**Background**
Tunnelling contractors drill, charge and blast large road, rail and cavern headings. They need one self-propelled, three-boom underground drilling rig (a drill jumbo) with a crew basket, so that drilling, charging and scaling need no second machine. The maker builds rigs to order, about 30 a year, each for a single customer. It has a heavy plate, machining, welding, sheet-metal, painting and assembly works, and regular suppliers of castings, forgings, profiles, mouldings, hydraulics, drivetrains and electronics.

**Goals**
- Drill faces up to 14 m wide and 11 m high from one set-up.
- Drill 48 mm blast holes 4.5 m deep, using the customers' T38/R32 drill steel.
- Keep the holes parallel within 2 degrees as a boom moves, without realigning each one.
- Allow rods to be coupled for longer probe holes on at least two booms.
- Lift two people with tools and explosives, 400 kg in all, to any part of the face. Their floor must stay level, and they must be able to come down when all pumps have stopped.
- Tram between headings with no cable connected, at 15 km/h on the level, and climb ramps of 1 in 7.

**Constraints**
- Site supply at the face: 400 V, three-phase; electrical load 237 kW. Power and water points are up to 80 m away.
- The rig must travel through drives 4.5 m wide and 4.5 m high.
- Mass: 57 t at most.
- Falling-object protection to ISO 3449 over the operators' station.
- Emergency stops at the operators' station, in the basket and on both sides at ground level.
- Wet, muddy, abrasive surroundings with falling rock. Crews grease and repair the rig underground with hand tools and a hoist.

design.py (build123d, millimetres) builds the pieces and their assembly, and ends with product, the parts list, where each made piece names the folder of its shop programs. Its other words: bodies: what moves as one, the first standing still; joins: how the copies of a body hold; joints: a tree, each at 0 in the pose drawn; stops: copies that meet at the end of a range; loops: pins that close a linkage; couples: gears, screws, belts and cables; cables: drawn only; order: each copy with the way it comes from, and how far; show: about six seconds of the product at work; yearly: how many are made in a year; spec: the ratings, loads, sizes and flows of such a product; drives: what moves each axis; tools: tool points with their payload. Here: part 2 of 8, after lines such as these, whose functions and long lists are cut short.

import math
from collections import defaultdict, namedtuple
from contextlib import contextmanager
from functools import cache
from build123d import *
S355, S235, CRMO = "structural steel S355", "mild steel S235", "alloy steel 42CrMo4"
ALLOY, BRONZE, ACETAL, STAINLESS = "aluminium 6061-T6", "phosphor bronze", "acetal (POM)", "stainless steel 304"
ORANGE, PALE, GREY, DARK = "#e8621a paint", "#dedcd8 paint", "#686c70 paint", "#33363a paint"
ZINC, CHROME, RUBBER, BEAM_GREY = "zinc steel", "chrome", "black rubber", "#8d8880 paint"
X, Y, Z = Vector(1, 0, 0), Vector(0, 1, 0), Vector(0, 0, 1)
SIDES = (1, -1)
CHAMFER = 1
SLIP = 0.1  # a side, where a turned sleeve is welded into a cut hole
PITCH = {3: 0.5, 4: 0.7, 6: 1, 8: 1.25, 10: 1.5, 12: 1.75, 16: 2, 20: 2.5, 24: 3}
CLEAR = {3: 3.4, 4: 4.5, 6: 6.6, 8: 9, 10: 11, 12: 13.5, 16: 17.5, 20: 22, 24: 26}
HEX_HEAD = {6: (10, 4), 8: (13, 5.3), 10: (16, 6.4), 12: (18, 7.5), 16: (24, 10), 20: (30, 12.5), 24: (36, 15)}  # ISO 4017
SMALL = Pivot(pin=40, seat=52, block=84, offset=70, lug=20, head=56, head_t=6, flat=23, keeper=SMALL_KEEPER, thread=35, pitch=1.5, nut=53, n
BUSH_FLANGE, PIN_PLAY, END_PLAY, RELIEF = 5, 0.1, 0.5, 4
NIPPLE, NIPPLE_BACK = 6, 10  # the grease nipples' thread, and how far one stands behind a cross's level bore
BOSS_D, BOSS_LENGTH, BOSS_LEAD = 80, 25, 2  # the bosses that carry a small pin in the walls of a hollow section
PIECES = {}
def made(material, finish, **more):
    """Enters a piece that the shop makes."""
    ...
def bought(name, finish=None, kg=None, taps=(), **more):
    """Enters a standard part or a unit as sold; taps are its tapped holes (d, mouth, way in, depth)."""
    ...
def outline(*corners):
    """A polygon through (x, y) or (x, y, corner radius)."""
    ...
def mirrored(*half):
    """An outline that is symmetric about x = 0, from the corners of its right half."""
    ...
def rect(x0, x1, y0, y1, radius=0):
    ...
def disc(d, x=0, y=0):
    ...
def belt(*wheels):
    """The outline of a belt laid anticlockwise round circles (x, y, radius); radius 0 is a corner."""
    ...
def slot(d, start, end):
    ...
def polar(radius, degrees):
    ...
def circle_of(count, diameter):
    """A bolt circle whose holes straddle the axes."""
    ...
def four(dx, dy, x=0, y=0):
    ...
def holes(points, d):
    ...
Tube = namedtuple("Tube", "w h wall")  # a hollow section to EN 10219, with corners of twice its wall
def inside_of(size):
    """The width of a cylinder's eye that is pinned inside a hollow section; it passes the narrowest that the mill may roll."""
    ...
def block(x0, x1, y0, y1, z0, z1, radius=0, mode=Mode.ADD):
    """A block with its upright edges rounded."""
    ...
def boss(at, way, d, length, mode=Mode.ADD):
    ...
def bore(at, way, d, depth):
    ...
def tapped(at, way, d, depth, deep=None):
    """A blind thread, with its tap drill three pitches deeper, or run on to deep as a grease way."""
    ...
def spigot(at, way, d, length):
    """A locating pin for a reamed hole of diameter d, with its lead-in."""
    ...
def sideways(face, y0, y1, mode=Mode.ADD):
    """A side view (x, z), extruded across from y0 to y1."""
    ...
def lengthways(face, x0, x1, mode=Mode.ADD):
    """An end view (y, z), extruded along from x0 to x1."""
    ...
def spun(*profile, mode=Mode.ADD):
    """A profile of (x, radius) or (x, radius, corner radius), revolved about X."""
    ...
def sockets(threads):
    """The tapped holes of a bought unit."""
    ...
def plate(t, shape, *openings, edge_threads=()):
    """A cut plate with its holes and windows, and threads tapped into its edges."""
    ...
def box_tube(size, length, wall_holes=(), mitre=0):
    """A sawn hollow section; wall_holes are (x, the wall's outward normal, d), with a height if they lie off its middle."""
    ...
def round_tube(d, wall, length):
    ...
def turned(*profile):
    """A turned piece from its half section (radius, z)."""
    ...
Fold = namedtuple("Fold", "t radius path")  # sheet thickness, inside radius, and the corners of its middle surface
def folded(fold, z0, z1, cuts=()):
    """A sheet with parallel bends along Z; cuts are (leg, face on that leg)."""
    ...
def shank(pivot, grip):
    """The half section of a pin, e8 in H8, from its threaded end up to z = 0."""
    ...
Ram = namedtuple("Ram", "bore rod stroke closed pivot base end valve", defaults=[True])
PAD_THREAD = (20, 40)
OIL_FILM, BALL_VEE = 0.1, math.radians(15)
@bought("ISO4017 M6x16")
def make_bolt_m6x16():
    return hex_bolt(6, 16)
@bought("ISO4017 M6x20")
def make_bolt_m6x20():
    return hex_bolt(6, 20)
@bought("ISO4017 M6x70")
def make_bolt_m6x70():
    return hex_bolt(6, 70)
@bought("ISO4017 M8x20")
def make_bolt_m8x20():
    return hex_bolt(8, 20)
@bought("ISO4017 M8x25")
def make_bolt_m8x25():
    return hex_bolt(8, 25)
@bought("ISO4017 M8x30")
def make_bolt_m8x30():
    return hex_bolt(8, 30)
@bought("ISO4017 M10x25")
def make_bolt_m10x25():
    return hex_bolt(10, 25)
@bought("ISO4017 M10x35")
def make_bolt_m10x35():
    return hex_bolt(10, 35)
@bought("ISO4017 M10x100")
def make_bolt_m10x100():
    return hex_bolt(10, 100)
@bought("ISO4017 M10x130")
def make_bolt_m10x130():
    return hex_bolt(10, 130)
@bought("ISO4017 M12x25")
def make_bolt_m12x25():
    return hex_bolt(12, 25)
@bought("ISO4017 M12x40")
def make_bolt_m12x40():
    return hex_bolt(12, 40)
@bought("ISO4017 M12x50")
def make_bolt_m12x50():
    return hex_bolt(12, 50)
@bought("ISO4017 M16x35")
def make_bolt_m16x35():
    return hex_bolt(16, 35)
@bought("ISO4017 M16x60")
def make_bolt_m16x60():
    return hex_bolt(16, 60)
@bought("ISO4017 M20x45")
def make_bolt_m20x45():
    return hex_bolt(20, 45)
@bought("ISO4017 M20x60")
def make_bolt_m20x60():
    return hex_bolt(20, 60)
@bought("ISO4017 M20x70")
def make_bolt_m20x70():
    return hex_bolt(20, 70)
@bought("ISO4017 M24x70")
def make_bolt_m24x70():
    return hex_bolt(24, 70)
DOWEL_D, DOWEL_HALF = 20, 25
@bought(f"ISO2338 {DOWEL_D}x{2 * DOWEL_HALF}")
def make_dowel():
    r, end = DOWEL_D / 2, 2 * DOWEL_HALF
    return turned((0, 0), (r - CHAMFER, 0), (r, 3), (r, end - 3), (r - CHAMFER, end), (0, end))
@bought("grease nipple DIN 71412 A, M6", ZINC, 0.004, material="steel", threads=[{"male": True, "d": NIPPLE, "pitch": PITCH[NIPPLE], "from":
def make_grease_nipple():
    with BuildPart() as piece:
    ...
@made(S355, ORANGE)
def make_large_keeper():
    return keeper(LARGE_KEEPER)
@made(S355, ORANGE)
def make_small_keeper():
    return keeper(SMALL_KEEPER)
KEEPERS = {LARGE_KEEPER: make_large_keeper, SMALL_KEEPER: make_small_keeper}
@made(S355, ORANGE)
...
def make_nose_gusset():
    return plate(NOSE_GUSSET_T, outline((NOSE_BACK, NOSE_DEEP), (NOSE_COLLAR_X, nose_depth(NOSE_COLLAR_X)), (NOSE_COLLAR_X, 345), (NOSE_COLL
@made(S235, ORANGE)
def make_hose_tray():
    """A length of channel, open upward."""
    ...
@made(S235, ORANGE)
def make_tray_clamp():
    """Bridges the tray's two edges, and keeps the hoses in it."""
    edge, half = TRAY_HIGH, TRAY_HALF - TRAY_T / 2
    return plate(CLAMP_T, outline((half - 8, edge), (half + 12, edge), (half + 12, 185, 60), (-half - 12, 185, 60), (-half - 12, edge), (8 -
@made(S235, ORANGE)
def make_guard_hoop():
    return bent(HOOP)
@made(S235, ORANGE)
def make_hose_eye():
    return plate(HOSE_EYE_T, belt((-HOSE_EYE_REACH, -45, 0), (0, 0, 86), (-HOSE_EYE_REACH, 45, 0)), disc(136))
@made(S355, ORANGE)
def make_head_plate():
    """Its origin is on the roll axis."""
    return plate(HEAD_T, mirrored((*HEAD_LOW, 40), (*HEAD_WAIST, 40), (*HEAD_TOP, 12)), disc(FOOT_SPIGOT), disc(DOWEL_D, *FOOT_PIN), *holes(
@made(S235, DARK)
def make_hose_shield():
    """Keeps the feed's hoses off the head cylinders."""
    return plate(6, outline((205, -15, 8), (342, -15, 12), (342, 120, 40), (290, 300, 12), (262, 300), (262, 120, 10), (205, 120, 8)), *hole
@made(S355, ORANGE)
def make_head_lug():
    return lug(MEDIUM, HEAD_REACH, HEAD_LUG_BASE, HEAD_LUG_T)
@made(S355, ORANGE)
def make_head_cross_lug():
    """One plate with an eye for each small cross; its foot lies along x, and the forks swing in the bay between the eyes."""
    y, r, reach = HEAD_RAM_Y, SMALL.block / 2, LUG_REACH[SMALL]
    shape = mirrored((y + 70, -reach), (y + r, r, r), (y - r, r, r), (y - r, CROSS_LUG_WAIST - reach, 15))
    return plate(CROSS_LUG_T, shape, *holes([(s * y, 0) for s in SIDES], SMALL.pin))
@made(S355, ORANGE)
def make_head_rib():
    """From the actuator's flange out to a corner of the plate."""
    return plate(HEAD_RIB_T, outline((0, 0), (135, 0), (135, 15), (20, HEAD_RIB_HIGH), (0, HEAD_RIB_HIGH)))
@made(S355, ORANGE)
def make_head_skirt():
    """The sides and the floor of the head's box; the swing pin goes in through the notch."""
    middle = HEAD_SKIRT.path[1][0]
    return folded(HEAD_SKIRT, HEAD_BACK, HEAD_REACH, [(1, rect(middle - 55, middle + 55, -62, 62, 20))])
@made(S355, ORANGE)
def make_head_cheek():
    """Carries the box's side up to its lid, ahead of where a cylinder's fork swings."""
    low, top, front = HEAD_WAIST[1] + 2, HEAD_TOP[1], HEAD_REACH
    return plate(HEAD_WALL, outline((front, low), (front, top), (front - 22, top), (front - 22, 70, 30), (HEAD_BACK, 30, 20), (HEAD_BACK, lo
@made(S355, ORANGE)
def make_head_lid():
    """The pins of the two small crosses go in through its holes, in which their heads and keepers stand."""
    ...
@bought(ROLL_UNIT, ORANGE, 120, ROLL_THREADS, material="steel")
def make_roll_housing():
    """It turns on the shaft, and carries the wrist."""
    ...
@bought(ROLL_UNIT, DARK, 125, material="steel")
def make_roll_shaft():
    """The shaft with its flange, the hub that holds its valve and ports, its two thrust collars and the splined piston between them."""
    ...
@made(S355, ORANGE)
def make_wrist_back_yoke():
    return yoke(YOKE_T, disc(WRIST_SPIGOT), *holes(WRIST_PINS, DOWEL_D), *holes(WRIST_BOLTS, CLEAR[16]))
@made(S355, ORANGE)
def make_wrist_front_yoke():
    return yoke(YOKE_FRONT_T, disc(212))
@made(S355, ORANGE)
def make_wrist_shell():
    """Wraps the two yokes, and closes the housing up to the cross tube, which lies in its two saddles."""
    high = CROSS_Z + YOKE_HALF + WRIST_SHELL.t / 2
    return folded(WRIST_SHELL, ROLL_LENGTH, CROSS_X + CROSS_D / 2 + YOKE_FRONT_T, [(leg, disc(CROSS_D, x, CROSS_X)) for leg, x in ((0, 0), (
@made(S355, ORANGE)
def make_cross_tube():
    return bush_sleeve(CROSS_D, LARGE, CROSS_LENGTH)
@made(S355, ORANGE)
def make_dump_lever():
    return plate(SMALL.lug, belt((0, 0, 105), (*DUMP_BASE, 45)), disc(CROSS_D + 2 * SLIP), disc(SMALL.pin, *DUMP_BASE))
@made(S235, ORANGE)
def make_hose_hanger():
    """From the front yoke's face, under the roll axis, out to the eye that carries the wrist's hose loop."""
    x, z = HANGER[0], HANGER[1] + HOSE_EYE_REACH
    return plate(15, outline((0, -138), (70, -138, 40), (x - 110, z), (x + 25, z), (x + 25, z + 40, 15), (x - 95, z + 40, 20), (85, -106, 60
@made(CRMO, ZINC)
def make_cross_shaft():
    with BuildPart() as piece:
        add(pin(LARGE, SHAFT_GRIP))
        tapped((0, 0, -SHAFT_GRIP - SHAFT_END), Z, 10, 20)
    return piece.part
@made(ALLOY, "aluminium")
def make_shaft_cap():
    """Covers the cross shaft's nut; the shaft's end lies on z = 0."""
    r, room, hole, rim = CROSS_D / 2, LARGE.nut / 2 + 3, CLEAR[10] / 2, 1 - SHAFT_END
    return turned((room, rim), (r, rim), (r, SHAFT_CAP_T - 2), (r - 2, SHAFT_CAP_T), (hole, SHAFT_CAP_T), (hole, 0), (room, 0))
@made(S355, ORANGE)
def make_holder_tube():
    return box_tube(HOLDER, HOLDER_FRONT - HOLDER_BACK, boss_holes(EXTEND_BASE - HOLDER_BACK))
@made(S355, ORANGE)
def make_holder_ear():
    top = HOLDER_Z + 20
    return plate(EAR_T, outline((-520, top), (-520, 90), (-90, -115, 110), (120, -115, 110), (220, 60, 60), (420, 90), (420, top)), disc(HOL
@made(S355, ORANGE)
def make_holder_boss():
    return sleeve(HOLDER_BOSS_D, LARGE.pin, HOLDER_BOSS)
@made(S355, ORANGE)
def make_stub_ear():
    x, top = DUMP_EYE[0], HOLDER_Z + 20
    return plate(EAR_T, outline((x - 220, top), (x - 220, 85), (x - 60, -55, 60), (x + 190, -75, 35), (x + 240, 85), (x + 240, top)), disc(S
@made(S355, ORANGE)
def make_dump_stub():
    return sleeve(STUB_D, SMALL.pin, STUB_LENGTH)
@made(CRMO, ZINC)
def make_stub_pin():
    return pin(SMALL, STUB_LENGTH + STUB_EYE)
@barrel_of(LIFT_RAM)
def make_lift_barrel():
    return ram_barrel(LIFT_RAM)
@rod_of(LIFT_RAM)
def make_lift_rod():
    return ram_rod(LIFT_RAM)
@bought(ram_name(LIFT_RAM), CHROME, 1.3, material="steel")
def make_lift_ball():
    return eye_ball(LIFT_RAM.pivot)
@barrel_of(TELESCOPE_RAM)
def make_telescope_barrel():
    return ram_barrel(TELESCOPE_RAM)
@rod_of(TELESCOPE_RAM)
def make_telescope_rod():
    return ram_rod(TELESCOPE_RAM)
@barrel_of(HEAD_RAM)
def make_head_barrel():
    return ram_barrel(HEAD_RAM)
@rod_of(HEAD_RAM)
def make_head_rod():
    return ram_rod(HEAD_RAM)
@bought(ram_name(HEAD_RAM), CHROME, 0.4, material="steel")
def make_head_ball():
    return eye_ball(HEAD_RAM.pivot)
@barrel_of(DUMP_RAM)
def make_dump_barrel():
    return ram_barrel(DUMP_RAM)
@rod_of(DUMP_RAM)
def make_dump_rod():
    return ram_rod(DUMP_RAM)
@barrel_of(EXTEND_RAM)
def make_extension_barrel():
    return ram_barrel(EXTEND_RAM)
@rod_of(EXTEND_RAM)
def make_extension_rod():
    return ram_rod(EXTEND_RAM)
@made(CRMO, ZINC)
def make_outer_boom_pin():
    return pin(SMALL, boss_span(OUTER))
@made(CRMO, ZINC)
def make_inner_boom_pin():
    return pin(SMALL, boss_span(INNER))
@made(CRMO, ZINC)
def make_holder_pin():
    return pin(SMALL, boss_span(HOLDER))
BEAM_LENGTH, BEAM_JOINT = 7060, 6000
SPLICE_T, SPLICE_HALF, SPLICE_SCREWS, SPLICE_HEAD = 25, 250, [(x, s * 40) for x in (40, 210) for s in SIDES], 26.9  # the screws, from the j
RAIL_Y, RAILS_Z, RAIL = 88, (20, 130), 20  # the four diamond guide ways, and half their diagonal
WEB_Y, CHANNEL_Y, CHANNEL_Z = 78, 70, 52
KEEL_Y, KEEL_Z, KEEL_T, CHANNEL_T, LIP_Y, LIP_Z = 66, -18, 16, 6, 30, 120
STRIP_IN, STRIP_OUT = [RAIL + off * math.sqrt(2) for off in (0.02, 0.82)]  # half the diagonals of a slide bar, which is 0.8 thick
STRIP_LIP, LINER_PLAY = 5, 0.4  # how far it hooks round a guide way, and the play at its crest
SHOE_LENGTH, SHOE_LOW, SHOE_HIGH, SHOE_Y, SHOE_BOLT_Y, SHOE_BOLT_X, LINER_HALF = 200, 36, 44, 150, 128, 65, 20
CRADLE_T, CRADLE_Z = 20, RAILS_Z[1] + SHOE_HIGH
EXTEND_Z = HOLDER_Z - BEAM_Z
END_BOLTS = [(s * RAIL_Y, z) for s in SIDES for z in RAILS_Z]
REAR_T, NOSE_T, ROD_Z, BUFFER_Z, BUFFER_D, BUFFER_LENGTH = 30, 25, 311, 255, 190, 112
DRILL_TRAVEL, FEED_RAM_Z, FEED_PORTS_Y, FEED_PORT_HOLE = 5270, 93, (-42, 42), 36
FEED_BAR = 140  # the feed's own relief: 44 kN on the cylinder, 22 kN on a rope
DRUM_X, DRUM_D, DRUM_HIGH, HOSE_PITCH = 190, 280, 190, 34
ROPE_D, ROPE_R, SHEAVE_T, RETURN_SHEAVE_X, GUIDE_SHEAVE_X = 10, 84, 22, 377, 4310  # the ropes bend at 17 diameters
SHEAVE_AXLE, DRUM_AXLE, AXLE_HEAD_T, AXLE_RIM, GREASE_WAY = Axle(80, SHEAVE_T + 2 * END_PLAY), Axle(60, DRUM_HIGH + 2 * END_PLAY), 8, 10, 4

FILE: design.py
AXLE_END = CRADLE_T + SMALL.nut_t + 2 * SMALL.pitch  # from the shoulder
DRUM_PLAY, DRUM_GROOVE = 0.6, 12  # at -25 C the acetal's bore is 0.25 smaller than at 20
GROOVE_R, SHEAVE_D, SHEAVE_Y = 0.54 * ROPE_D, 2 * ROPE_R + ROPE_D, 7  # the sheaves stand off the middle, so that all four falls run parallel to the beam
ROPE_Y, ROPE_Z = ROPE_R + SHEAVE_Y, CRADLE_Z - END_PLAY - SHEAVE_T / 2  # where a rope is tensioned in an end plate
ROPE_ENDS, ROPE_END_HALF = [(1360, -69), (580, 69)], 40  # where the pull and the return rope hold the drill's cradle
STUD_IN, STUD_THREAD, STUD_OUT, ROPE_NUT_T = 110, 75, 45, 14.8  # a rope's stud, from the end plate's outer face
ROPE_END_BOLTS = [(s * 26, 0) for s in SIDES]
SADDLES_X, SADDLE_BOLT = (492, 4160), 28  # where the half-speed cradles are bolted to the feed cylinder; a spigot between the bolts takes the thrust
DRUM_SHOE_X, DRILL_SHOES_X, GUIDE_SHOE_X = 345, (630, 1310), 4280
DRILL_CRADLE = (520, 1420)
GUIDE_X, GUIDE_T, GUIDE_BUSH_D, GUIDE_FLANGE_T = 4360, 25, 72, 12
GUIDE_SCREWS, BUFFER_BOLTS = [(s * 48, 0) for s in SIDES], [(s * 35, -35) for s in SIDES]
DRILL_X, DRILL_LENGTH, SHANK_END, ROD_LENGTH = 600, 860, 1622, 5525
DRILL_BOLTS = four(250, 92, 1030)
SIDE_Z, SIDE_PITCH, STANDOFF_Y, BRACKET_T = 75, 120, 165, 15
MANIFOLD_X, MANIFOLD_ROWS = 3680, (26, 66)  # the manifold's ports are staggered, to give their nuts room
NUT_PLATE_T, GRIPPERS_X, GRIPPER_ARM, GRIPPER_SWING = 15, (2100, 6450), 250, 60
GRIPPER_Y, GRIPPER_Z = polar(GRIPPER_ARM, 90 - GRIPPER_SWING)[0], ROD_Z - polar(GRIPPER_ARM, 90 - GRIPPER_SWING)[1]  # where a gripper's arm is hinged
HOSES_Z = [CRADLE_Z + CRADLE_T + 28 + HOSE_PITCH * k for k in range(5)]


def shoe_bolts(*stations):
    return [p for x in stations for p in four(SHOE_BOLT_X, SHOE_BOLT_Y, x)]


def diamond(z):
    """One guide way of the beam's right side, its three corners broken."""
    neck = RAIL - (RAIL_Y - WEB_Y)
    return [(WEB_Y, z - neck), (RAIL_Y - 1, z - RAIL + 1), (RAIL_Y + 1, z - RAIL + 1), (RAIL_Y + RAIL - 1, z - 1), (RAIL_Y + RAIL - 1, z + 1), (RAIL_Y + 1, z + RAIL - 1), (RAIL_Y - 1, z + RAIL - 1), (WEB_Y, z + neck)]


def beam_length(length, *brackets_x):
    """From its outer end, with the threads for an end plate and the holes for what hangs on its sides."""
    top, floor, bevel = RAILS_Z[1] + RAIL - (RAIL_Y - WEB_Y), CHANNEL_Z - CHANNEL_T, WEB_Y - KEEL_Y
    with BuildPart() as piece:
        with BuildSketch(Plane.YZ):
            add(mirrored((KEEL_Y, KEEL_Z), (WEB_Y, KEEL_Z + bevel), *diamond(RAILS_Z[0]), *diamond(RAILS_Z[1]), (LIP_Y, top), (LIP_Y, LIP_Z), (CHANNEL_Y, LIP_Z), (CHANNEL_Y, CHANNEL_Z)))
            add(rect(-CHANNEL_Y, CHANNEL_Y, KEEL_Z + KEEL_T, floor), mode=Mode.SUBTRACT)
        extrude(amount=length)
        for y, z in END_BOLTS:
            tapped((0, y, z), X, 12, 24)
        for x, y in [spot for middle in brackets_x for spot in four(SIDE_PITCH / 2, WEB_Y, middle)]:
            bore((x, y, SIDE_Z), -Y * (y / WEB_Y), CLEAR[10], WEB_Y - CHANNEL_Y)
        with Locations([Plane((length - x, y, KEEL_Z), z_dir=-Z) for x, y in SPLICE_SCREWS]):
            CounterSinkHole(CLEAR[12] / 2, SPLICE_HEAD / 2, KEEL_T, counter_sink_angle=90)
    return piece.part


@made(ALLOY, BEAM_GREY)
def make_feed_beam():
    return beam_length(BEAM_JOINT, GRIPPERS_X[0], MANIFOLD_X)


@made(ALLOY, BEAM_GREY)
def make_feed_beam_nose():
    return beam_length(BEAM_LENGTH - BEAM_JOINT, BEAM_LENGTH - GRIPPERS_X[1])


@made(S355, ZINC)
def make_splice_bar():
    """It fills the keel's width, and so lines the two lengths up."""
    wide, lead = CHANNEL_Y - END_PLAY, 4
    shape = mirrored((SPLICE_HALF - 5 * lead, -wide), (SPLICE_HALF, lead - wide), (SPLICE_HALF, wide - lead), (SPLICE_HALF - 5 * lead, wide))
    return plate(SPLICE_T, shape, *holes([(s * x, y) for x, y in SPLICE_SCREWS for s in SIDES], 12))


@bought("ISO10642 M12x40")
def make_splice_screw():
    return turned((0, -40), (6, -40), (6, 6 - SPLICE_HEAD / 2), (SPLICE_HEAD / 2, 0), (0, 0))


@bought("snap-on slide bar for feed beams, roll-formed stainless strip 0.8, 7 m", "stainless steel", 3.1, material=STAINLESS, flexible=True)
def make_guide_strip():
    """Its bends are drawn sharp"""
    faces = [[(-STRIP_LIP, STRIP_LIP - half), (0, -half), (half, 0), (0, half), (-STRIP_LIP, half - STRIP_LIP)] for half in (STRIP_OUT, STRIP_IN)]
    return plate(BEAM_LENGTH - 2 * END_PLAY, outline(*faces[0], *reversed(faces[1])))


@made(ALLOY, "aluminium")
def make_shoe():
    """The holder of a liner; its origin is level with the guide way, on the beam's middle, and its thread is in the lower lip."""
    with BuildPart() as piece:
        lengthways(rect(100, SHOE_Y, -SHOE_LOW, SHOE_HIGH), -SHOE_LENGTH / 2, SHOE_LENGTH / 2)
        lengthways(rect(100, SHOE_Y - 8, -LINER_HALF, LINER_HALF), -SHOE_LENGTH / 2, SHOE_LENGTH / 2, Mode.SUBTRACT)
        for s in SIDES:
            bore((s * SHOE_BOLT_X, SHOE_BOLT_Y, SHOE_HIGH), -Z, CLEAR[10], SHOE_HIGH)
            bore((s * SHOE_BOLT_X, SHOE_BOLT_Y, 0), -Z, 10, SHOE_LOW)
    return piece.part


@made(ACETAL, "black plastic")
def make_shoe_liner():
    tip, face = RAIL_Y + STRIP_OUT + LINER_PLAY, 95
    with BuildPart() as piece:
        with BuildSketch(Plane.YZ):
            Polygon((face, -LINER_HALF), (SHOE_Y - 8, -LINER_HALF), (SHOE_Y - 8, LINER_HALF), (face, LINER_HALF), (face, tip - face), (tip, 0), (face, face - tip), align=None)
        extrude(amount=SHOE_LENGTH / 2, both=True)
        for s in SIDES:
            bore((s * SHOE_BOLT_X, SHOE_BOLT_Y, LINER_HALF), -Z, CLEAR[10], 2 * LINER_HALF)
    return piece.part


@made(S355, ORANGE)
def make_holder_table():
    return plate(TABLE_T, rect(-130, 130, -SHOE_Y, SHOE_Y, 15), *holes(shoe_bolts(0), CLEAR[10]))


@made(S355, ORANGE)
def make_feed_rear_plate():
    shape = mirrored((50, EXTEND_Z - 45, 25), (120, 0, 20), (120, 195, 20))
    return plate(REAR_T, shape, *holes(END_BOLTS, CLEAR[12]), *holes([(0, EXTEND_Z), (0, FEED_RAM_Z)], CLEAR[20]), *holes([(y, FEED_RAM_Z) for y in FEED_PORTS_Y], FEED_PORT_HOLE), disc(16, ROPE_Y, ROPE_Z))


LEVER_BOLTS, LEVER_T = [(113, 220), (108, 262)], 20


def nose_plate(shape, *openings):
    return plate(NOSE_T, shape, *holes(END_BOLTS, CLEAR[12]), disc(GUIDE_BUSH_D, 0, ROD_Z), *holes([(y, ROD_Z + z) for y, z in GUIDE_SCREWS], 6),
                 *holes([(y, BUFFER_Z + z) for y, z in BUFFER_BOLTS], CLEAR[16]), disc(16, -ROPE_Y, ROPE_Z), *openings)


@made(S355, ORANGE)
def make_feed_nose_plate():
    return nose_plate(mirrored((112, -25, 12), (112, 215, 30), (75, 375, 50)))


@made(S355, ORANGE)
def make_apron_nose_plate():
    """On the wing feeds, a deep apron keeps falling rock from the grippers and the holder."""
    return nose_plate(mirrored((175, -95, 12), (135, 285, 20), (80, 305, 20), (70, 372, 45)), *holes(LEVER_BOLTS, 12), *holes([(0, z) for z in (-45, 15)], 18))


@made(S355, ORANGE)
def make_guide_lever():
    """Stands beside the pad, behind the plate."""
    return plate(LEVER_T, outline((90, 200, 14), (160, 200, 25), (190, 300, 40), (165, 410, 16), (125, 405, 16), (135, 320, 30), (86, 280, 20)), *holes(LEVER_BOLTS, CLEAR[12]), disc(20, 152, 372))


BUFFER_THREAD = [(16, (0, y, z), X, 40) for y, z in BUFFER_BOLTS]


@bought("feed nose pad 190 x 90, rubber bonded to a steel insert, two M16", "#8f9294 rubber", 3.4, BUFFER_THREAD, material="rubber NR")
def make_nose_pad():
    with BuildPart() as piece:
        spun((0, 0), (0, BUFFER_D / 2 - 8), (16, BUFFER_D / 2), (BUFFER_LENGTH, BUFFER_D / 2, 24), (BUFFER_LENGTH, 0))
        bore((0, 0, ROD_Z - BUFFER_Z), X, 54, BUFFER_LENGTH)
        sockets(BUFFER_THREAD)
    return piece.part


@made(BRONZE, "bronze")
def make_guide_bush():
    """A wear part: it slips in up to its flange at z = 0, and two screws hold it."""
    r, c, end = GUIDE_BUSH_D / 2 - SLIP, CHAMFER, 1 - NOSE_T
    with BuildPart() as piece:
        add(turned((21 + c, end), (r - c, end), (r, end + c), (r, 0), (58, 0), (58, GUIDE_FLANGE_T), (25, GUIDE_FLANGE_T), (21, GUIDE_FLANGE_T - 4), (21, end + c)))
        for x, y in GUIDE_SCREWS:
            bore((x, y, 0), Z, CLEAR[6], GUIDE_FLANGE_T)
    return piece.part


def cradle(x0, x1, shoes_x, *openings):
    return plate(CRADLE_T, rect(x0, x1, -SHOE_Y, SHOE_Y, 15), *holes(shoe_bolts(*shoes_x), CLEAR[10]), *openings)


def saddle_bolts(x):
    return [(x, s * SADDLE_BOLT) for s in SIDES]


@made(ALLOY, ORANGE)
def make_drum_cradle():
    return cradle(30, DRILL_CRADLE[0], [DRUM_SHOE_X], disc(SMALL.pin, DRUM_X), disc(SMALL.pin, RETURN_SHEAVE_X, -SHEAVE_Y), disc(DOWEL_D, SADDLES_X[0]), *holes(saddle_bolts(SADDLES_X[0]), CLEAR[12]))


@made(S355, ORANGE)
def make_drill_cradle():
    return cradle(*DRILL_CRADLE, DRILL_SHOES_X, *holes(DRILL_BOLTS, 16), *holes(ROPE_ENDS, DOWEL_D), *holes([(x + dx, y + dy) for x, y in ROPE_ENDS for dx, dy in ROPE_END_BOLTS], CLEAR[10]))


@made(S355, ORANGE)
def make_guide_cradle():
    return cradle(DRILL_CRADLE[1] + DRILL_TRAVEL / 2, 4410, [GUIDE_SHOE_X], disc(SMALL.pin, GUIDE_SHEAVE_X, SHEAVE_Y), disc(DOWEL_D, SADDLES_X[1]), *holes(saddle_bolts(SADDLES_X[1]), CLEAR[12]))


@made(S355, ORANGE)
def make_guide_post():
    foot = CRADLE_Z + CRADLE_T - ROD_Z
    return plate(GUIDE_T, belt((-70, foot, 0), (70, foot, 0), (0, 0, 62)), disc(GUIDE_BUSH_D), *holes(GUIDE_SCREWS, 6))


@made(ACETAL, "black plastic")
def make_hose_drum():
    """Five compact hoses run round it, each in a groove of its own."""
    r, bed, hole, floor = DRUM_D / 2, DRUM_D / 2 - DRUM_GROOVE, (DRUM_AXLE.d + DRUM_PLAY) / 2, CRADLE_Z + CRADLE_T + END_PLAY
    grooves = [p for z in HOSES_Z for p in ((r, z - floor - 14), (bed, z - floor - 14), (bed, z - floor + 14), (r, z - floor + 14))]
    return turned((hole, 0), (r, 0), *grooves, (r, DRUM_HIGH), (hole, DRUM_HIGH))


@made(BRONZE, "bronze")
def make_rope_sheave():
    """Its groove is round, and beds the rope. The rope drive is"""
    r, floor, a, b = SHEAVE_D / 2, ROPE_R - GROOVE_R, SHEAVE_T / 2 - GROOVE_R, SHEAVE_T / 2 + GROOVE_R
    return turned((SHEAVE_AXLE.d / 2, 0), (r, 0), (r, a), (floor, a, GROOVE_R), (floor, b, GROOVE_R), (r, b), (r, SHEAVE_T), (SHEAVE_AXLE.d / 2, SHEAVE_T))


FEED_ROPE = f"feed rope {ROPE_D} mm, 8x26 compacted, 98 kN, made up with a swaged end block and an M16 adjusting stud on a swaged swivel"
ROPE_END_THREADS = [(10, (x, y, 0), -Z, 18) for x, y in ROPE_END_BOLTS]


@bought(FEED_ROPE, ZINC, 0.3, ROPE_END_THREADS, material="steel")
def make_rope_end():
    with BuildPart() as piece:
        block(-ROPE_END_HALF, ROPE_END_HALF, -14, 14, -22, 0, 4)
        spigot((0, 0, 0), Z, DOWEL_D, 15)
        sockets(ROPE_END_THREADS)
    return piece.part


@bought(FEED_ROPE, ZINC, 0.25, material="steel", threads=[{"male": True, "d": 16, "pitch": PITCH[16], "from": [0, 0, -STUD_THREAD], "to": [0, 0, STUD_OUT]}])
def make_rope_tensioner():
    """It is screwed through the end plate from inside, and swivels on the rope. A spanner on its square draws the rope tight, and a nut, on z = 0, locks it."""
    with BuildPart() as piece:
        boss((0, 0, -STUD_IN), Z, 16, STUD_IN + STUD_OUT)
        block(-4.5, 4.5, -4.5, 4.5, STUD_OUT, STUD_OUT + 12)
    return piece.part


@bought("ISO4032 M16")
def make_rope_nut():
    with BuildPart() as piece:
        with BuildSketch():
            RegularPolygon(HEX_HEAD[16][0] / 2, 6, major_radius=False)
            Circle(8, mode=Mode.SUBTRACT)
        extrude(amount=ROPE_NUT_T)
    return piece.part


def axle(size):
    """Its shoulder, at z = 0, bears on the cradle. The head holds the wheel on, and has two flats for a spanner."""
    r, head, top = (size.d - PIN_PLAY) / 2, size.d / 2 + AXLE_RIM, size.length + AXLE_HEAD_T
    with BuildPart() as piece:
        add(turned(*shank(SMALL, CRADLE_T), (r - CHAMFER, 0), (r, CHAMFER), (r, size.length), (head, size.length), (head, top - CHAMFER), (head - CHAMFER, top), (0, top)))
        for s in SIDES:
            block(*sorted((s * (head - AXLE_RIM / 2), s * head)), -head, head, size.length, top, mode=Mode.SUBTRACT)
    return piece.part


@made(CRMO, ZINC)
def make_drum_pin():
    return axle(DRUM_AXLE)


@made(CRMO, ZINC)
def make_sheave_pin():
    """Grease goes in at its threaded end, and comes out on both sides of the journal, square to the ropes' pull."""
    middle = SHEAVE_AXLE.length / 2
    with BuildPart() as piece:
        add(axle(SHEAVE_AXLE))
        tapped((0, 0, -AXLE_END), Z, NIPPLE, 8, AXLE_END + middle + GREASE_WAY)
        bore((0, -SHEAVE_AXLE.d / 2, middle), Y, GREASE_WAY, SHEAVE_AXLE.d)
    return piece.part


FEED_UNIT = f"hydraulic feed cylinder 63/40 x {DRILL_TRAVEL // 2}, fed through its rod, with two saddles and a {FEED_BAR} bar relief"
SADDLE_THREADS = [(12, (x, y, CRADLE_Z - FEED_RAM_Z), -Z, 26) for middle in SADDLES_X for x, y in saddle_bolts(middle)]
FEED_GLAND, FEED_PISTON = 130, 32


@bought(FEED_UNIT, DARK, 42, SADDLE_THREADS, material="steel")
def make_feed_barrel():
    """It lies in the beam's channel and travels forward, off its rod"""
    room = DRILL_TRAVEL / 2 + FEED_PISTON
    with BuildPart() as piece:
        boss((FEED_GLAND - 60, 0, 0), X, 73, room + 90)
        boss((FEED_GLAND + room, 0, 0), X, 50, SADDLES_X[1] + 45 - FEED_GLAND - room)
        for x in SADDLES_X:
            block(x - 22, x + 22, -16, 16, 0, CRADLE_Z - FEED_RAM_Z)
            block(x - 22, x + 22, -SADDLE_BOLT - 14, SADDLE_BOLT + 14, CRADLE_Z - FEED_RAM_Z - 30, CRADLE_Z - FEED_RAM_Z)
            spigot((x, 0, CRADLE_Z - FEED_RAM_Z), Z, DOWEL_D, 15)
        bore((FEED_GLAND, 0, 0), X, 63, room)
        bore((0, 0, 0), X, 40 + OIL_FILM, FEED_GLAND)
        sockets(SADDLE_THREADS)
    return piece.part


@bought(FEED_UNIT, CHROME, 22, [(PAD_THREAD[0], (0, 0, 0), X, PAD_THREAD[1])], material="steel")
def make_feed_rod():
    """Its two ports lie in the block at its end, behind the rear plate's two windows."""
    end = FEED_GLAND + DRILL_TRAVEL / 2
    with BuildPart() as piece:
        lengthways(rect(-62, 62, -25, 25, 5), 0, 50)
        boss((0, 0, 0), X, 40, end)
        boss((end, 0, 0), X, 63 - OIL_FILM, FEED_PISTON)
        bore((0, 0, 0), X, *PAD_THREAD)
    return piece.part


# The rock drill, from its back head, on the rod's axis
DRILL_UNIT = "hydraulic rock drill 20 kW, 60 Hz, T38 shank, with orbit motor and 2.19:1 gearbox, 700 Nm"
GEAR_X, GEAR_T, MOTOR_Y, DRILL_RATIO = 560, 50, 88, 2.19
CHUCK_GEAR_R = MOTOR_Y * DRILL_RATIO / (1 + DRILL_RATIO)
DRILL_FOOT = CRADLE_Z + CRADLE_T - ROD_Z


@bought(DRILL_UNIT, DARK, 150, material="steel")
def make_drill_housing():
    """Back head, cylinder, intermediate part, gear housing and front head, with side bolts, accumulators and the motor."""
    with BuildPart() as piece:
        lengthways(rect(-68, 68, -85, 70, 22), 0, 520)
        lengthways(belt((0, 0, 86), (MOTOR_Y, 0, 46)), 520, 650)
        spun((650, 0), (650, 78), (740, 72), (760, 58), (DRILL_LENGTH - 6, 58), (DRILL_LENGTH, 52), (DRILL_LENGTH, 0))
        for x in sorted({x - DRILL_X for x, y in DRILL_BOLTS}):
            block(x - 35, x + 35, -112, 112, DRILL_FOOT, DRILL_FOOT + 18, 10)
            block(x - 35, x + 35, -50, 50, DRILL_FOOT, -60)
        boss((330, MOTOR_Y + 12, 0), X, 84, 190)
        for x in (120, 400):
            boss((x, 0, 60), Z, 116, 30)
            boss((x, 0, 90), Z, 50, 12)
        for s in SIDES:
            boss((-12, s * 62, -62), X, 26, 540)
        bore((40, 0, 0), X, 44.1, GEAR_X - 40)
        bore((170, 0, 0), X, 56.1, 190)
        bore((GEAR_X - 0.2, 0, 0), X, 2 * CHUCK_GEAR_R + 4, GEAR_T + 0.4)
        bore((GEAR_X - 0.2, MOTOR_Y, 0), X, 2 * (MOTOR_Y - CHUCK_GEAR_R) + 4, GEAR_T + 0.4)
        bore((GEAR_X - 120, MOTOR_Y, 0), X, 25.1, 195)
        bore((GEAR_X, 0, 0), X, 45.1, DRILL_LENGTH)
        for x, y in DRILL_BOLTS:
            bore((x - DRILL_X, y, DRILL_FOOT), Z, CLEAR[16], 18)
    return piece.part


@bought(DRILL_UNIT, CHROME, 6, material="steel")
def make_impact_piston():
    with BuildPart() as piece:
        spun((90, 0), (90, 22), (230, 22), (230, 28), (330, 28), (330, 22), (GEAR_X - 30, 22), (GEAR_X - 30, 0))
    return piece.part


@bought(DRILL_UNIT, "blackened steel", 8, material="steel")
def make_drill_shank():
    """The shank adapter in its chuck gear; T38 thread at the front."""
    end = SHANK_END - DRILL_X
    with BuildPart() as piece:
        spun((GEAR_X - 30, 0), (GEAR_X - 30, 22), (GEAR_X, 22), (GEAR_X, CHUCK_GEAR_R), (GEAR_X + GEAR_T, CHUCK_GEAR_R), (GEAR_X + GEAR_T, 22.5), (end - 110, 22.5), (end - 100, 19), (end, 19), (end, 0))
    return piece.part


@bought(DRILL_UNIT, "steel", 2, material="steel")
def make_drill_pinion():
    with BuildPart() as piece:
        boss((GEAR_X - 118, 0, 0), X, 25, 190)
        boss((GEAR_X, 0, 0), X, 2 * (MOTOR_Y - CHUCK_GEAR_R) - 0.4, GEAR_T)
    return piece.part


ROPE_THREAD = 15.6, 12.7  # T38 and R32 pitches; both are left-handed
COUPLING_HALF, BIT_THREAD = 95, 60


def steel_thread(male, d, pitch, x0, x1):
    return {"male": male, "d": d, "pitch": pitch, "from": [x0, 0, 0], "to": [x1, 0, 0]}


@bought("T38 coupling sleeve 55 x 190", "blackened steel", 1.8, material="steel")
def make_coupling():
    return round_tube(55, 8.5, 2 * COUPLING_HALF)


@bought("drifter rod T38-H35-R32 x 5525", "blackened steel", 42, material="steel")
def make_drill_rod():
    with BuildPart() as piece:
        with BuildSketch(Plane.YZ.offset(110)):
            RegularPolygon(17.5, 6, major_radius=False)
        extrude(amount=ROD_LENGTH - 110 - BIT_THREAD)
        boss((0, 0, 0), X, 38, 110)
        boss((ROD_LENGTH - BIT_THREAD, 0, 0), X, 32, BIT_THREAD)
        bore((0, 0, 0), X, 9.5, ROD_LENGTH)
    return piece.part


@bought("button bit R32, 48 mm", "#c9a227 paint", 0.9, material="steel")
def make_drill_bit():
    with BuildPart() as piece:
        spun((0, 16), (0, 21), (70, 21), (95, 24), (105, 19), (105, 4), (BIT_THREAD, 4), (BIT_THREAD, 16))
        for y, z in circle_of(6, 26):
            boss((105, y, z), X, 9, 4)
    return piece.part

PIECES["Drill shank"]["threads"] = [steel_thread(True, 38, ROPE_THREAD[0], SHANK_END - DRILL_X - COUPLING_HALF, SHANK_END - DRILL_X)]
PIECES["Coupling"]["threads"] = [steel_thread(False, 38, ROPE_THREAD[0], 0, 2 * COUPLING_HALF)]
PIECES["Drill rod"]["threads"] = [steel_thread(True, 38, ROPE_THREAD[0], 0, COUPLING_HALF), steel_thread(True, 32, ROPE_THREAD[1], ROD_LENGTH - BIT_THREAD, ROD_LENGTH)]
PIECES["Drill bit"]["threads"] = [steel_thread(False, 32, ROPE_THREAD[1], 0, BIT_THREAD)]
SIDE_BOLTS = [(s * SIDE_PITCH / 2, SIDE_Z) for s in SIDES]
BLOCK_BOLTS = [(s * 30, HOSES_Z[2]) for s in SIDES]
BLOCK_THREADS = [(12, (x, 0, z), Y, 20) for x, z in BLOCK_BOLTS]


@made(ALLOY, ORANGE)
def make_bracket_standoff():
    """Carries a side bracket out between the upper and the lower shoes."""
    with BuildPart() as piece:
        block(-85, 85, WEB_Y, STANDOFF_Y, SIDE_Z - 14, SIDE_Z + 14)
        for x, z in SIDE_BOLTS:
            bore((x, WEB_Y, z), Y, CLEAR[10], STANDOFF_Y)
    return piece.part


@made(S355, ZINC)
def make_nut_plate():
    """Lies inside the channel, so that a bracket's bolts have their thread in steel and clamp the web"""
    return plate(NUT_PLATE_T, rect(-85, 85, SIDE_Z - 16, SIDE_Z + 16, 6), *holes(SIDE_BOLTS, 10))


@made(S235, ORANGE)
def make_side_bracket():
    return plate(BRACKET_T, mirrored((95, SIDE_Z - 25, 12), (95, 130, 40), (55, 200, 40), (55, HOSES_Z[-1] + 10, 15)), *holes(SIDE_BOLTS, CLEAR[10]), *holes(BLOCK_BOLTS, CLEAR[12]))


@bought("hose bulkhead manifold, 5 ports, 24 deg cone ends", ZINC, 9, BLOCK_THREADS, material="steel")
def make_hose_manifold():
    with BuildPart() as piece:
        block(-45, 45, 0, sum(MANIFOLD_ROWS), HOSES_Z[0] - 22, HOSES_Z[-1] + 22, 4)
        for k, z in enumerate(HOSES_Z):
            boss((-75, MANIFOLD_ROWS[k % 2], z), X, 27, 150)
        sockets(BLOCK_THREADS)
    return piece.part


# Two grippers on each wing's feed hold the rod while it is coupled or uncoupled. Parked upright, they let drill and cradles pass
JAW_BORE, JAW_ROD, JAW_STROKE, JAW_PISTON, JAW_OPEN, GRIPPER_D, GRIPPER_HALF, GRIPPER_NM = 50, 36, 14, 20, 28, 80, 60, 400
GRIPPER_UNIT = f"swing-in rod gripper with a {GRIPPER_NM} Nm rotary actuator and a {JAW_BORE} mm hydraulic cylinder for the jaw, sequence and check valves and through ports, 250 bar"
JAW_X, JAW_FLOOR = GRIPPER_HALF + 33, GRIPPER_ARM - JAW_OPEN - 60  # where the jaw's piston rests in the arm


@bought(GRIPPER_UNIT, ORANGE, 7, material="steel")
def make_rod_gripper():
    """The foot, with the rotary actuator that swings the arm; its origin is on the beam's middle."""
    at = Vector(0, GRIPPER_Y, GRIPPER_Z)
    with BuildPart() as piece:
        sideways(mirrored((80, SIDE_Z - 20, 10), (80, 100, 20), (50, 140, 20), (50, GRIPPER_Z + 25, 10)), STANDOFF_Y, STANDOFF_Y + BRACKET_T)
        boss(at - X * GRIPPER_HALF, X, GRIPPER_D, 2 * GRIPPER_HALF)
        boss(at - X * (GRIPPER_HALF + 14), X, GRIPPER_D + 12, 14)
        block(-55, -22, GRIPPER_Y - 20, GRIPPER_Y + 34, GRIPPER_Z + 20, GRIPPER_Z + 85, 5)
        for x in (-GRIPPER_HALF + 15, GRIPPER_HALF - 25):
            lengthways(outline((STANDOFF_Y + BRACKET_T, 105), (GRIPPER_Y + 28, GRIPPER_Z - 22), (STANDOFF_Y + BRACKET_T, GRIPPER_Z)), x, x + 10)
        bore(at - X * 45, X, 40 + OIL_FILM, 2 * GRIPPER_HALF)
        bore(at - X * 30.2, X, 60 + OIL_FILM, 60.4)
        for x, z in SIDE_BOLTS:
            bore((x, STANDOFF_Y, z), Y, CLEAR[10], BRACKET_T)
    return piece.part


@bought(GRIPPER_UNIT, ORANGE, 9, material="steel")
def make_gripper_arm():
    """From its hinge: a hub, the barrel of the jaw's cylinder on a web, and a round head of two cheeks, whose hook is the fixed jaw."""
    low, high, x0, x1 = GRIPPER_ARM - JAW_OPEN, GRIPPER_ARM + 21, GRIPPER_HALF + 1, 2 * JAW_X - GRIPPER_HALF - 1
    head = outline((-34, low - 22), (34, low - 70), (78, low - 5, 45), (72, high + 44, 48), (-32, high + 34, 18), (-32, high), (23, high, 12), (23, low, 6), (-34, low, 6))
    with BuildPart() as piece:
        boss((x0, 0, 0), X, 68, x1 - x0)
        lengthways(outline((-26, 0), (30, 0), (30, 70, 40), (62, low - 20), (-26, low - 20)), JAW_X - 12, JAW_X + 12)
        boss((JAW_X, 0, JAW_FLOOR - 55), Z, x1 - x0 - 2, low - JAW_FLOOR + 45)
        lengthways(head, x0, x1)
        block(JAW_X - 10, JAW_X + 10, 45, 90, low + 10, high + 60, mode=Mode.SUBTRACT)
        bore((x0, 46, high + 8), X, 22, x1 - x0)
        boss((x1, 0, 0), X, 44, 10)
        boss((-44, 0, 0), X, 40, GRIPPER_HALF + 45)
        boss((-30, 0, 0), X, 60, 60)
        bore((JAW_X, 0, JAW_FLOOR), Z, JAW_BORE, JAW_PISTON + JAW_STROKE)
        bore((JAW_X, 0, JAW_FLOOR), Z, JAW_ROD + OIL_FILM, low - JAW_FLOOR)
    return piece.part


@bought(GRIPPER_UNIT, "blackened steel", 0.6, material="steel")
def make_gripper_jaw():
    with BuildPart() as piece:
        boss((0, 0, 0), Z, JAW_BORE - OIL_FILM, JAW_PISTON)
        boss((0, 0, 0), Z, JAW_ROD, GRIPPER_ARM - JAW_OPEN - JAW_FLOOR)
    return piece.part


# ---------------------------------------------------------------- carrier
WHEELBASE, TYRE_D, TYRE_W, JACKED = 4200, 1270, 330, 90  # the jacks hold the tyres 90 clear of the floor
AXLE_Z, CRANK_Z = JACKED + TYRE_D / 2, 1180
RAIL_T, FRAME_IN, BELLY, DECK, HOOD_FLOOR, TAIL_X = 45, 355, 560, 1380, 1540, -7100
FRAME_OUT, BODY_Y, SKIRT_T, DECK_T = FRAME_IN + RAIL_T, 1380, 16, 20
MEMBER_T, TAIL_T, GUARD_T, LOOM_Y, LOOM_Z = 40, 45, 25, 285, 1290
SKIRT_IN = BODY_Y - SKIRT_T
FRAME_NOSE, AXLE_PAD_Z, AXLE_PAD_T = 800, 900, 40
AXLE_BOLTS = four(190, 65, 0, FRAME_IN + RAIL_T / 2)
TRUNNION_X, TRUNNION_T, TRUNNION_D, TRUNNION_SEAT, TRUNNION_PRESS = 430, 40, 200, 224, 0.24
GEARBOX_FRONT, GEARBOX_LENGTH = -2430, 520
MEMBERS_X = (-560, -1520, GEARBOX_FRONT, -WHEELBASE + TRUNNION_X + TRUNNION_T, -WHEELBASE - TRUNNION_X - TRUNNION_T - MEMBER_T)
MEMBER_BOLTS = four(260, 70, 0, 970)
BOX_FRONT, BOX_BACK, BULKHEAD_T, FLOOR_T, ARCH_BACK = -1570, -3380, 30, 25, -5020
BELLY_BOLTS = [(x, s * (FRAME_IN + RAIL_T / 2)) for x in range(-3450, -400, 700) for s in SIDES]
DECK_BOLTS = [(x - BULKHEAD_T / 2, y) for x in (BOX_FRONT, BOX_BACK + BULKHEAD_T) for y in (880, 1280)]
HOOD_FRONT, HOOD_BACK, HOOD_TOP = -3500, -5280, 2400
REEL_X, REEL_Z, REEL_D, REEL_CORE, REEL_IN, REEL_T, REEL_BACK_T = -6150, 1810, 1620, 1000, 784, 10, 16
REEL_DRIVE_BOLTS, REEL_BOLTS, REEL_CAP_BOLTS = circle_of(6, 360), circle_of(6, 240), circle_of(6, 480)
ENGINE_X, BEARER_Z, BEARERS_X = -5150, 1000, (-5570, -6350, -6830)
BEARER_BOLTS = [(0, s * 310) for s in SIDES]


def belly_threads(x0, x1):
    return [(16, (x, BELLY, RAIL_T / 2), Y, 40) for x, _ in BELLY_BOLTS[::2] if x0 < x < x1]


@made(S355, GREY)
def make_front_rail():
    """Each side of the frame is two plates, butt-welded."""
    notch = AXLE_PAD_Z + AXLE_PAD_T
    shape = outline((FRAME_NOSE, 620), (FRAME_NOSE, 1100), (-300, DECK), (BOX_BACK, DECK), (BOX_BACK, BELLY), (-365, BELLY), (-310, notch, 60), (310, notch, 60), (365, 620))
    return plate(RAIL_T, shape, *holes([(-900, 1080), (-2200, LOOM_Z - 20)], 130), edge_threads=belly_threads(BOX_BACK, FRAME_NOSE))


@made(S355, GREY)
def make_rear_rail():
    rear = -WHEELBASE
    shape = outline((BOX_BACK, BELLY), (BOX_BACK, HOOD_FLOOR), (HOOD_BACK, HOOD_FLOOR), (HOOD_BACK, DECK),
                    (REEL_X + 400, DECK, 80), (REEL_X + 250, REEL_Z + 250, 100), (REEL_X - 250, REEL_Z + 250, 100), (REEL_X - 400, DECK, 80), (TAIL_X, DECK), (TAIL_X, 950), (-5500, BELLY),
                    (rear - 460, BELLY), (rear - 400, 1020, 80), (rear + 400, 1020, 80), (rear + 460, BELLY))
    threads = [(16, (x, HOOD_FLOOR, RAIL_T / 2), -Y, 40) for x in FLOOR_BOLTS_X] + belly_threads(TAIL_X, BOX_BACK)
    return plate(RAIL_T, shape, disc(120, REEL_X, REEL_Z), *holes([(REEL_X + x, REEL_Z + z) for x, z in REEL_DRIVE_BOLTS], 20), disc(190, -5140, LOOM_Z), edge_threads=threads)


@made(S355, GREY)
def make_cross_member():
    """Notched from below and from above for the propeller shafts"""
    shape = outline((120, BELLY), (FRAME_IN, BELLY), (FRAME_IN, DECK), (100, DECK), (100, CRANK_Z - 100, 60), (-100, CRANK_Z - 100, 60), (-100, DECK), (-FRAME_IN, DECK), (-FRAME_IN, BELLY), (-120, BELLY), (-120, AXLE_Z + 125, 60), (120, AXLE_Z + 125, 60))
    return plate(MEMBER_T, shape, *holes(MEMBER_BOLTS, CLEAR[20]), *holes([(s * LOOM_Y, LOOM_Z) for s in SIDES], 124))


# Two plates close the rails into a box over the front axle, which carries the jacks' bending and twist back to the console
NOSE_BOX_T, NOSE_BOX_FRONT, NOSE_BOX_BACK = 16, FRAME_NOSE - 3, MEMBERS_X[0] + MEMBER_T
NOSE_TOP = Fold(NOSE_BOX_T, 60, [(NOSE_BOX_FRONT - 3, 1070), (-300, DECK - 14), (NOSE_BOX_BACK, DECK - 14)])
NOSE_BOTTOM = Fold(NOSE_BOX_T, 60, [(NOSE_BOX_FRONT, 775), (430, 775), (270, 990), (NOSE_BOX_BACK, 990)])


@made(S355, GREY)
def make_nose_box_top():
    return folded(NOSE_TOP, -FRAME_IN, FRAME_IN, [(0, slot(200, (200, 0), (320, 0)))])


@made(S355, GREY)
def make_nose_box_bottom():
    return folded(NOSE_BOTTOM, -FRAME_IN, FRAME_IN)


@made(S355, GREY)
def make_axle_pad():
    return plate(AXLE_PAD_T, rect(-255, 255, -105, 105, 20), *holes(four(190, 65), 24))


@made(S355, GREY)
def make_engine_bearer():
    return plate(MEMBER_T, rect(-80, 80, -FRAME_IN, FRAME_IN), *holes(BEARER_BOLTS, 20))


@made(S355, GREY)
def make_valve_shelf():
    return plate(FLOOR_T, rect(-150, 150, -FRAME_IN, FRAME_IN), *holes(four(*CARRIER_BANK[2:]), 12))


@made(S355, GREY)
def make_frame_lid():
    return plate(GUARD_T, rect(MAST_X + 110, CONSOLE_BACK - 20, 20 - FRAME_OUT, FRAME_OUT - 20), slot(300, (-2300, 0), (-2100, 0)), *holes(feet(BRAKE_BLOCK), 12))


@made(S355, GREY)
def make_belly_guard():
    return plate(GUARD_T, rect(-3550, -550, -FRAME_OUT - 10, FRAME_OUT + 10, 40), *holes(BELLY_BOLTS, CLEAR[16]), *holes([(x, 0) for x in (-1000, -2700)], 120))


PAN_FRONT = Vector(-5620, 0, 600)
PAN_SLOPE = Vector(TAIL_X + 30, 0, 975) - PAN_FRONT


@made(S355, GREY)
def make_tail_pan():
    """Shields a reel from below."""
    return plate(GUARD_T, rect(0, PAN_SLOPE.length, (FRAME_OUT - SKIRT_IN) / 2, (SKIRT_IN - FRAME_OUT) / 2))


@made(S355, GREY)
def make_sump_guard():
    return plate(GUARD_T, rect(0, PAN_SLOPE.length, -FRAME_IN, FRAME_IN), disc(160, 300))


@made(S355, GREY)
def make_tail_plate():
    return plate(TAIL_T, mirrored((SKIRT_IN, 950), (SKIRT_IN, 1160), (760, 1160), (700, DECK)), disc(70, 0, 1060), *holes(GRILLE_BOLTS, 12))


# Footed units: (x, y, half the bolt pitch along
FOOT_T = 12
OIL_TANK, FUEL_TANK = (-2385, 900, 755, 410), (-1885, 950, 255, 330)
BATTERIES, COMPRESSOR, WATER_PUMP = [(-2320, y, 130, 110) for y in (680, 1080)], (-2870, 800, 270, 130), (-2870, 1110, 270, 130)
ISOLATOR, TANK_HEADS = (-2280, 1290, 70, 40), (-1950, 900, 90, 90)  # the filter stands on the right, the fuel filler on the left

HATCH, HATCH_T, HATCH_LAP = (-3130, -2240, 660, 1160), 8, 40
HATCH_BOLTS = [(x, y) for x in (HATCH[0] + 40, (HATCH[0] + HATCH[1]) / 2, HATCH[1] - 40) for y in (HATCH[2] - HATCH_LAP / 2, HATCH[3] + HATCH_LAP / 2)]
VALVE_BANKS, CARRIER_BANK, CARRIER_BANK_Z = [(-1720, y, 85, 178) for y in (680, 1110)], (-1040, 0, 85, 178), 880
PORT_PITCH = 52  # room for a spanner on each hose nut
BANK_HALF, BANK_SIDE = 2 * PORT_PITCH, 3 * PORT_PITCH
BANK_PORTS = [((i - 1.5) * PORT_PITCH, (k - 2.5) * PORT_PITCH) for k in range(6) for i in range(4)]
GROUND_VALVE, EMERGENCY_PUMP, BRAKE_BLOCK = (-2480, 1290, 140, 40), (-2960, 1290, 150, 40), (-2850, 0, 200, 90)  # the first two stand on the right deck
DIP_PIPE, DIP_D, DIP_LOW, DIP_TOP = (-2715, 1250), 26.9, 660, 1300  # the emergency pump's own, under the right deck
FLOOR_BOLTS_X = (-3560, -4350, -5150)


def feet(unit):
    x, y, dx, dy = unit
    return four(dx, dy, x, y)


def foot(unit, d=CLEAR[12], t=FOOT_T, rim=22):
    """The base plate of a footed unit, about its own middle."""
    dx, dy = unit[2:]
    block(-dx - rim, dx + rim, -dy - rim, dy + rim, 0, t, 12)
    for x, y in four(dx, dy):
        bore((x, y, 0), Z, d, t)


def box_floor(units):
    return plate(FLOOR_T, rect(BOX_BACK + BULKHEAD_T, BOX_FRONT - BULKHEAD_T, FRAME_OUT, SKIRT_IN), *holes([p for unit in units for p in feet(unit)], 12))


@made(S235, GREY)
def make_left_box_floor():
    return box_floor([FUEL_TANK, *BATTERIES, ISOLATOR, COMPRESSOR, WATER_PUMP])


@made(S235, GREY)
def make_right_box_floor():
    return box_floor([OIL_TANK])


@made(S235, GREY)
def make_bulkhead():
    top = DECK - DECK_T
    return plate(BULKHEAD_T, rect(FRAME_OUT, SKIRT_IN, BELLY, top), rect(555, 805, 1075, 1335, 30), edge_threads=[(12, (y, top, BULKHEAD_T / 2), -Y, 24) for x, y in DECK_BOLTS[:2]])


MUDGUARD_R = 700
STOP_BOLTS, SKIRT_STOP = [(s * 24, s * 24) for s in SIDES], (-1750, 1230)
# For travel a wing sinks into the open bay between the front wheel and the side box
WING_X = -1240


def side_skirt(*openings):
    shape = outline((-WHEELBASE + 720, BELLY), (BOX_FRONT, BELLY), (BOX_FRONT, DECK), (-WHEELBASE + 570, DECK), (-WHEELBASE + 720, 1050))
    return plate(SKIRT_T, shape, *holes([(SKIRT_STOP[0] + x, SKIRT_STOP[1] + z) for x, z in STOP_BOLTS], 6), disc(18, *SKIRT_STOP), *openings)


@made(S235, GREY)
def make_side_skirt():
    return side_skirt()


@made(S235, GREY)
def make_ladder_skirt():
    """The left one is open to the recess behind the rungs."""
    return side_skirt(rect(LADDER_X - LADDER_WIDTH / 2, LADDER_X + LADDER_WIDTH / 2, BELLY + FLOOR_T, DECK - 80, 20))


@made(S235, GREY)
def make_tail_skirt():
    shape = outline((TAIL_X - TAIL_T, 950), (-5600, 520), (-WHEELBASE - 720, 520), (-WHEELBASE - 720, 1050), (-WHEELBASE - 570, DECK), (HOOD_BACK - 60, DECK), (REEL_X + 420, 945, 500), (REEL_X - 300, 945, 500), (REEL_X - 640, 1160), (TAIL_X - TAIL_T, 1160))
    return plate(SKIRT_T, shape, disc(70, -5480, 700))


@made(S235, GREY)
def make_arch_bulkhead():
    return plate(BULKHEAD_T, outline((FRAME_OUT, BELLY), (SKIRT_IN, BELLY), (SKIRT_IN, HOOD_FLOOR), (FRAME_OUT, HOOD_FLOOR)), disc(180, 900, 1300))


MAST, MAST_X, MAST_FOOT, MAST_TOP = Tube(160, 160, 16), -3270, 700, 3000
MAST_Y = FRAME_OUT + MAST.w / 2
WING_LUG_REACH = 125
WING_RAM_BASE = (FRAME_OUT + WING_LUG_REACH, 635)


def side_deck(units, opening):
    """Notched for the platform's mast."""
    front, notch = BOX_FRONT, FRAME_OUT + MAST.w + 15
    shape = outline((BOX_BACK, notch), (MAST_X + 100, notch), (MAST_X + 100, FRAME_OUT), (front, FRAME_OUT), (front, SKIRT_IN), (BOX_BACK, SKIRT_IN))
    return plate(DECK_T, shape, *holes(DECK_BOLTS, CLEAR[12]), *holes([p for unit in (*VALVE_BANKS, *units) for p in feet(unit)] + HATCH_BOLTS, 12),
                 rect(-2180, -1940, 500, 760, 60), disc(180, *TANK_HEADS[:2]), rect(*HATCH, 40), opening)


@made(S235, GREY)
def make_side_deck():
    return side_deck((GROUND_VALVE, EMERGENCY_PUMP), disc(56, *DIP_PIPE))


@made(S235, GREY)
def make_ladder_deck():
    """The left one; the platform's ladder sinks through its slot"""
    long, wide = LADDER_WIDTH / 2 + STRINGER_T + LADDER_PLAY, STRINGER_HALF + LADDER_PLAY
    return side_deck((), rect(LADDER_X - long, LADDER_X + long, UPPER_LADDER_Y - wide, UPPER_LADDER_Y + wide, 12))


@made(S235, GREY)
def make_deck_hatch():
    """Batteries, compressor and water pump are reached through it"""
    x0, x1, y0, y1 = HATCH
    return plate(HATCH_T, rect(x0 - HATCH_LAP, x1 + HATCH_LAP, y0 - HATCH_LAP, y1 + HATCH_LAP, 30), *holes(HATCH_BOLTS, CLEAR[12]))


MUDGUARD = Fold(10, 555, [(-MUDGUARD_R + 5, -100), (-MUDGUARD_R + 5, MUDGUARD_R - 5), (366, MUDGUARD_R - 5), (690, 225)])


@made(S235, "#9a9ca0 paint")
def make_mudguard():
    """Its origin is on the axle."""
    return folded(MUDGUARD, -(BODY_Y - FRAME_OUT) / 2, (BODY_Y - FRAME_OUT) / 2)


# Nose and outriggers
HOUSING, HOUSING_END, OUTRIGGER_BEAM, KEYSTONE_T = Tube(250, 350, 20), 1225, Tube(200, 280, 20), 30
OUTRIGGER_X, OUTRIGGER_Z, OUTRIGGER_SLOPE = FRAME_NOSE + HOUSING.w / 2, 900, 5
HOUSING_LENGTH = HOUSING_END - KEYSTONE_T / 2 / math.cos(math.radians(OUTRIGGER_SLOPE))
HOUSING_PORTS = [(80, 66, 95), (80, 22, -85)]  # (from the rig's middle, d, height): for the hoses, and for the lamps' cable
BEAM_START, BEAM_END, OUTRIGGER_BASE, BEAM_STOP = 700, 1765, 120, 1690
OUTRIGGER_RAM = Ram(63, 40, 520, BEAM_STOP - OUTRIGGER_BASE - 520, SMALL, ("eye", inside_of(HOUSING)), ("pad", 0))
# The beam bears on bronze pads above and below, as far apart as its stroke allows. Round guide pads lead it at the sides, as they lead the platform and the canopy
OUTRIGGER_PAD, OUTRIGGER_SCREWS, OUTRIGGER_GUIDES = 100, (-35, 35), (780, 1100)
OUTRIGGER_PADS = (BEAM_START + OUTRIGGER_PAD / 2, HOUSING_END - OUTRIGGER_PAD / 2)
# With 300 kN on the jack, the beam presses on the upper pad at the mouth with 800 kN and on the lower one at its tail with 500.
# At both, a diaphragm backs the beam, and a collar or a rib the housing
COLLARS_Y, HOUSING_COLLAR_T, COLLAR_DEEP, DIAPHRAGM_T, JACK_HOSE_Z = (900, OUTRIGGER_PADS[1]), 50, 90, 30, 92
GUIDE_PAD_D, GUIDE_PAD_T, PEG_D, PEG_LENGTH, PEG_PRESS = 70, 4.5, 30, 8, 0.06
JACK_FACE = BEAM_END * math.cos(math.radians(OUTRIGGER_SLOPE))
JACK_HALF, JACK_DEEP, JACK_Y, JACK_LOW, JACK_HIGH, JACK_PLATE_T = 130, 195, 112, 545, 1180, 35
JACK_SLOT = (JACK_LOW + 100, JACK_HIGH - 90)
JACK_SLEEVE = Fold(12, 24, [(JACK_DEEP, -JACK_HALF), (6, -JACK_HALF), (6, JACK_HALF), (JACK_DEEP, JACK_HALF)])
JACK_BOLTS, JACK_STROKE, REAR_JACK, REAR_SEAT = four(68, 78), 400, (-5190, 800), BELLY + 25
LAMP_Z, LAMPS_Y, LAMP_BOLTS = 915, (-354, -118, 118, 354), [(s * 44, 0) for s in SIDES]
NOSE_FACE, NOSE_LOW, NOSE_HIGH, NOSE_ARCH, BROW_LEAN, BROW_HIGH = 1190, 590, 1050, 680, 35, 170
NOSE_MIDDLE, NOSE_WIDE, NOSE_SWEEP = 470, 840, NOSE_FACE - 5 - (OUTRIGGER_X + HOUSING.w / 2 + 4.6)
NOSE_FOLD = Fold(10, 20, [(NOSE_FACE - 5 - NOSE_SWEEP * (y == NOSE_WIDE), s * y) for s, y in ((-1, NOSE_WIDE), (-1, NOSE_MIDDLE), (1, NOSE_MIDDLE), (1, NOSE_WIDE))])
# The brow leans back from the panel's top edge; its two side facets run out along that edge
BROW_SWEEP = NOSE_SWEEP * math.cos(math.radians(BROW_LEAN))
BROW = Fold(6, 6, [(-BROW_SWEEP * (y == NOSE_WIDE), s * y) for s, y in ((-1, NOSE_WIDE), (-1, NOSE_MIDDLE), (1, NOSE_MIDDLE), (1, NOSE_WIDE))])
BROW_PLACE = Pos(NOSE_FACE - 5, 0, NOSE_HIGH + BROW.t / 2 * math.sin(math.radians(BROW_LEAN))) * Rot(0, -BROW_LEAN, 0)
BROW_TOP = (BROW_PLACE * Pos(-BROW.t / 2, 0, BROW_HIGH)).position


@made(S355, GREY)
def make_outrigger_housing():
    """From its mouth inwards, to the mitre."""
    openings = [(HOUSING_END - x, Y * s, d, up) for x, d, up in [(OUTRIGGER_BASE, BOSS_D, 0), *HOUSING_PORTS] for s in SIDES]
    openings += [(HOUSING_END - x - dx, Z * s, CLEAR[8]) for x in OUTRIGGER_PADS for dx in OUTRIGGER_SCREWS for s in SIDES]
    openings += [(HOUSING_END - x, Y * s, PEG_D) for x in OUTRIGGER_GUIDES for s in SIDES]
    return box_tube(HOUSING, HOUSING_LENGTH, openings, -OUTRIGGER_SLOPE)
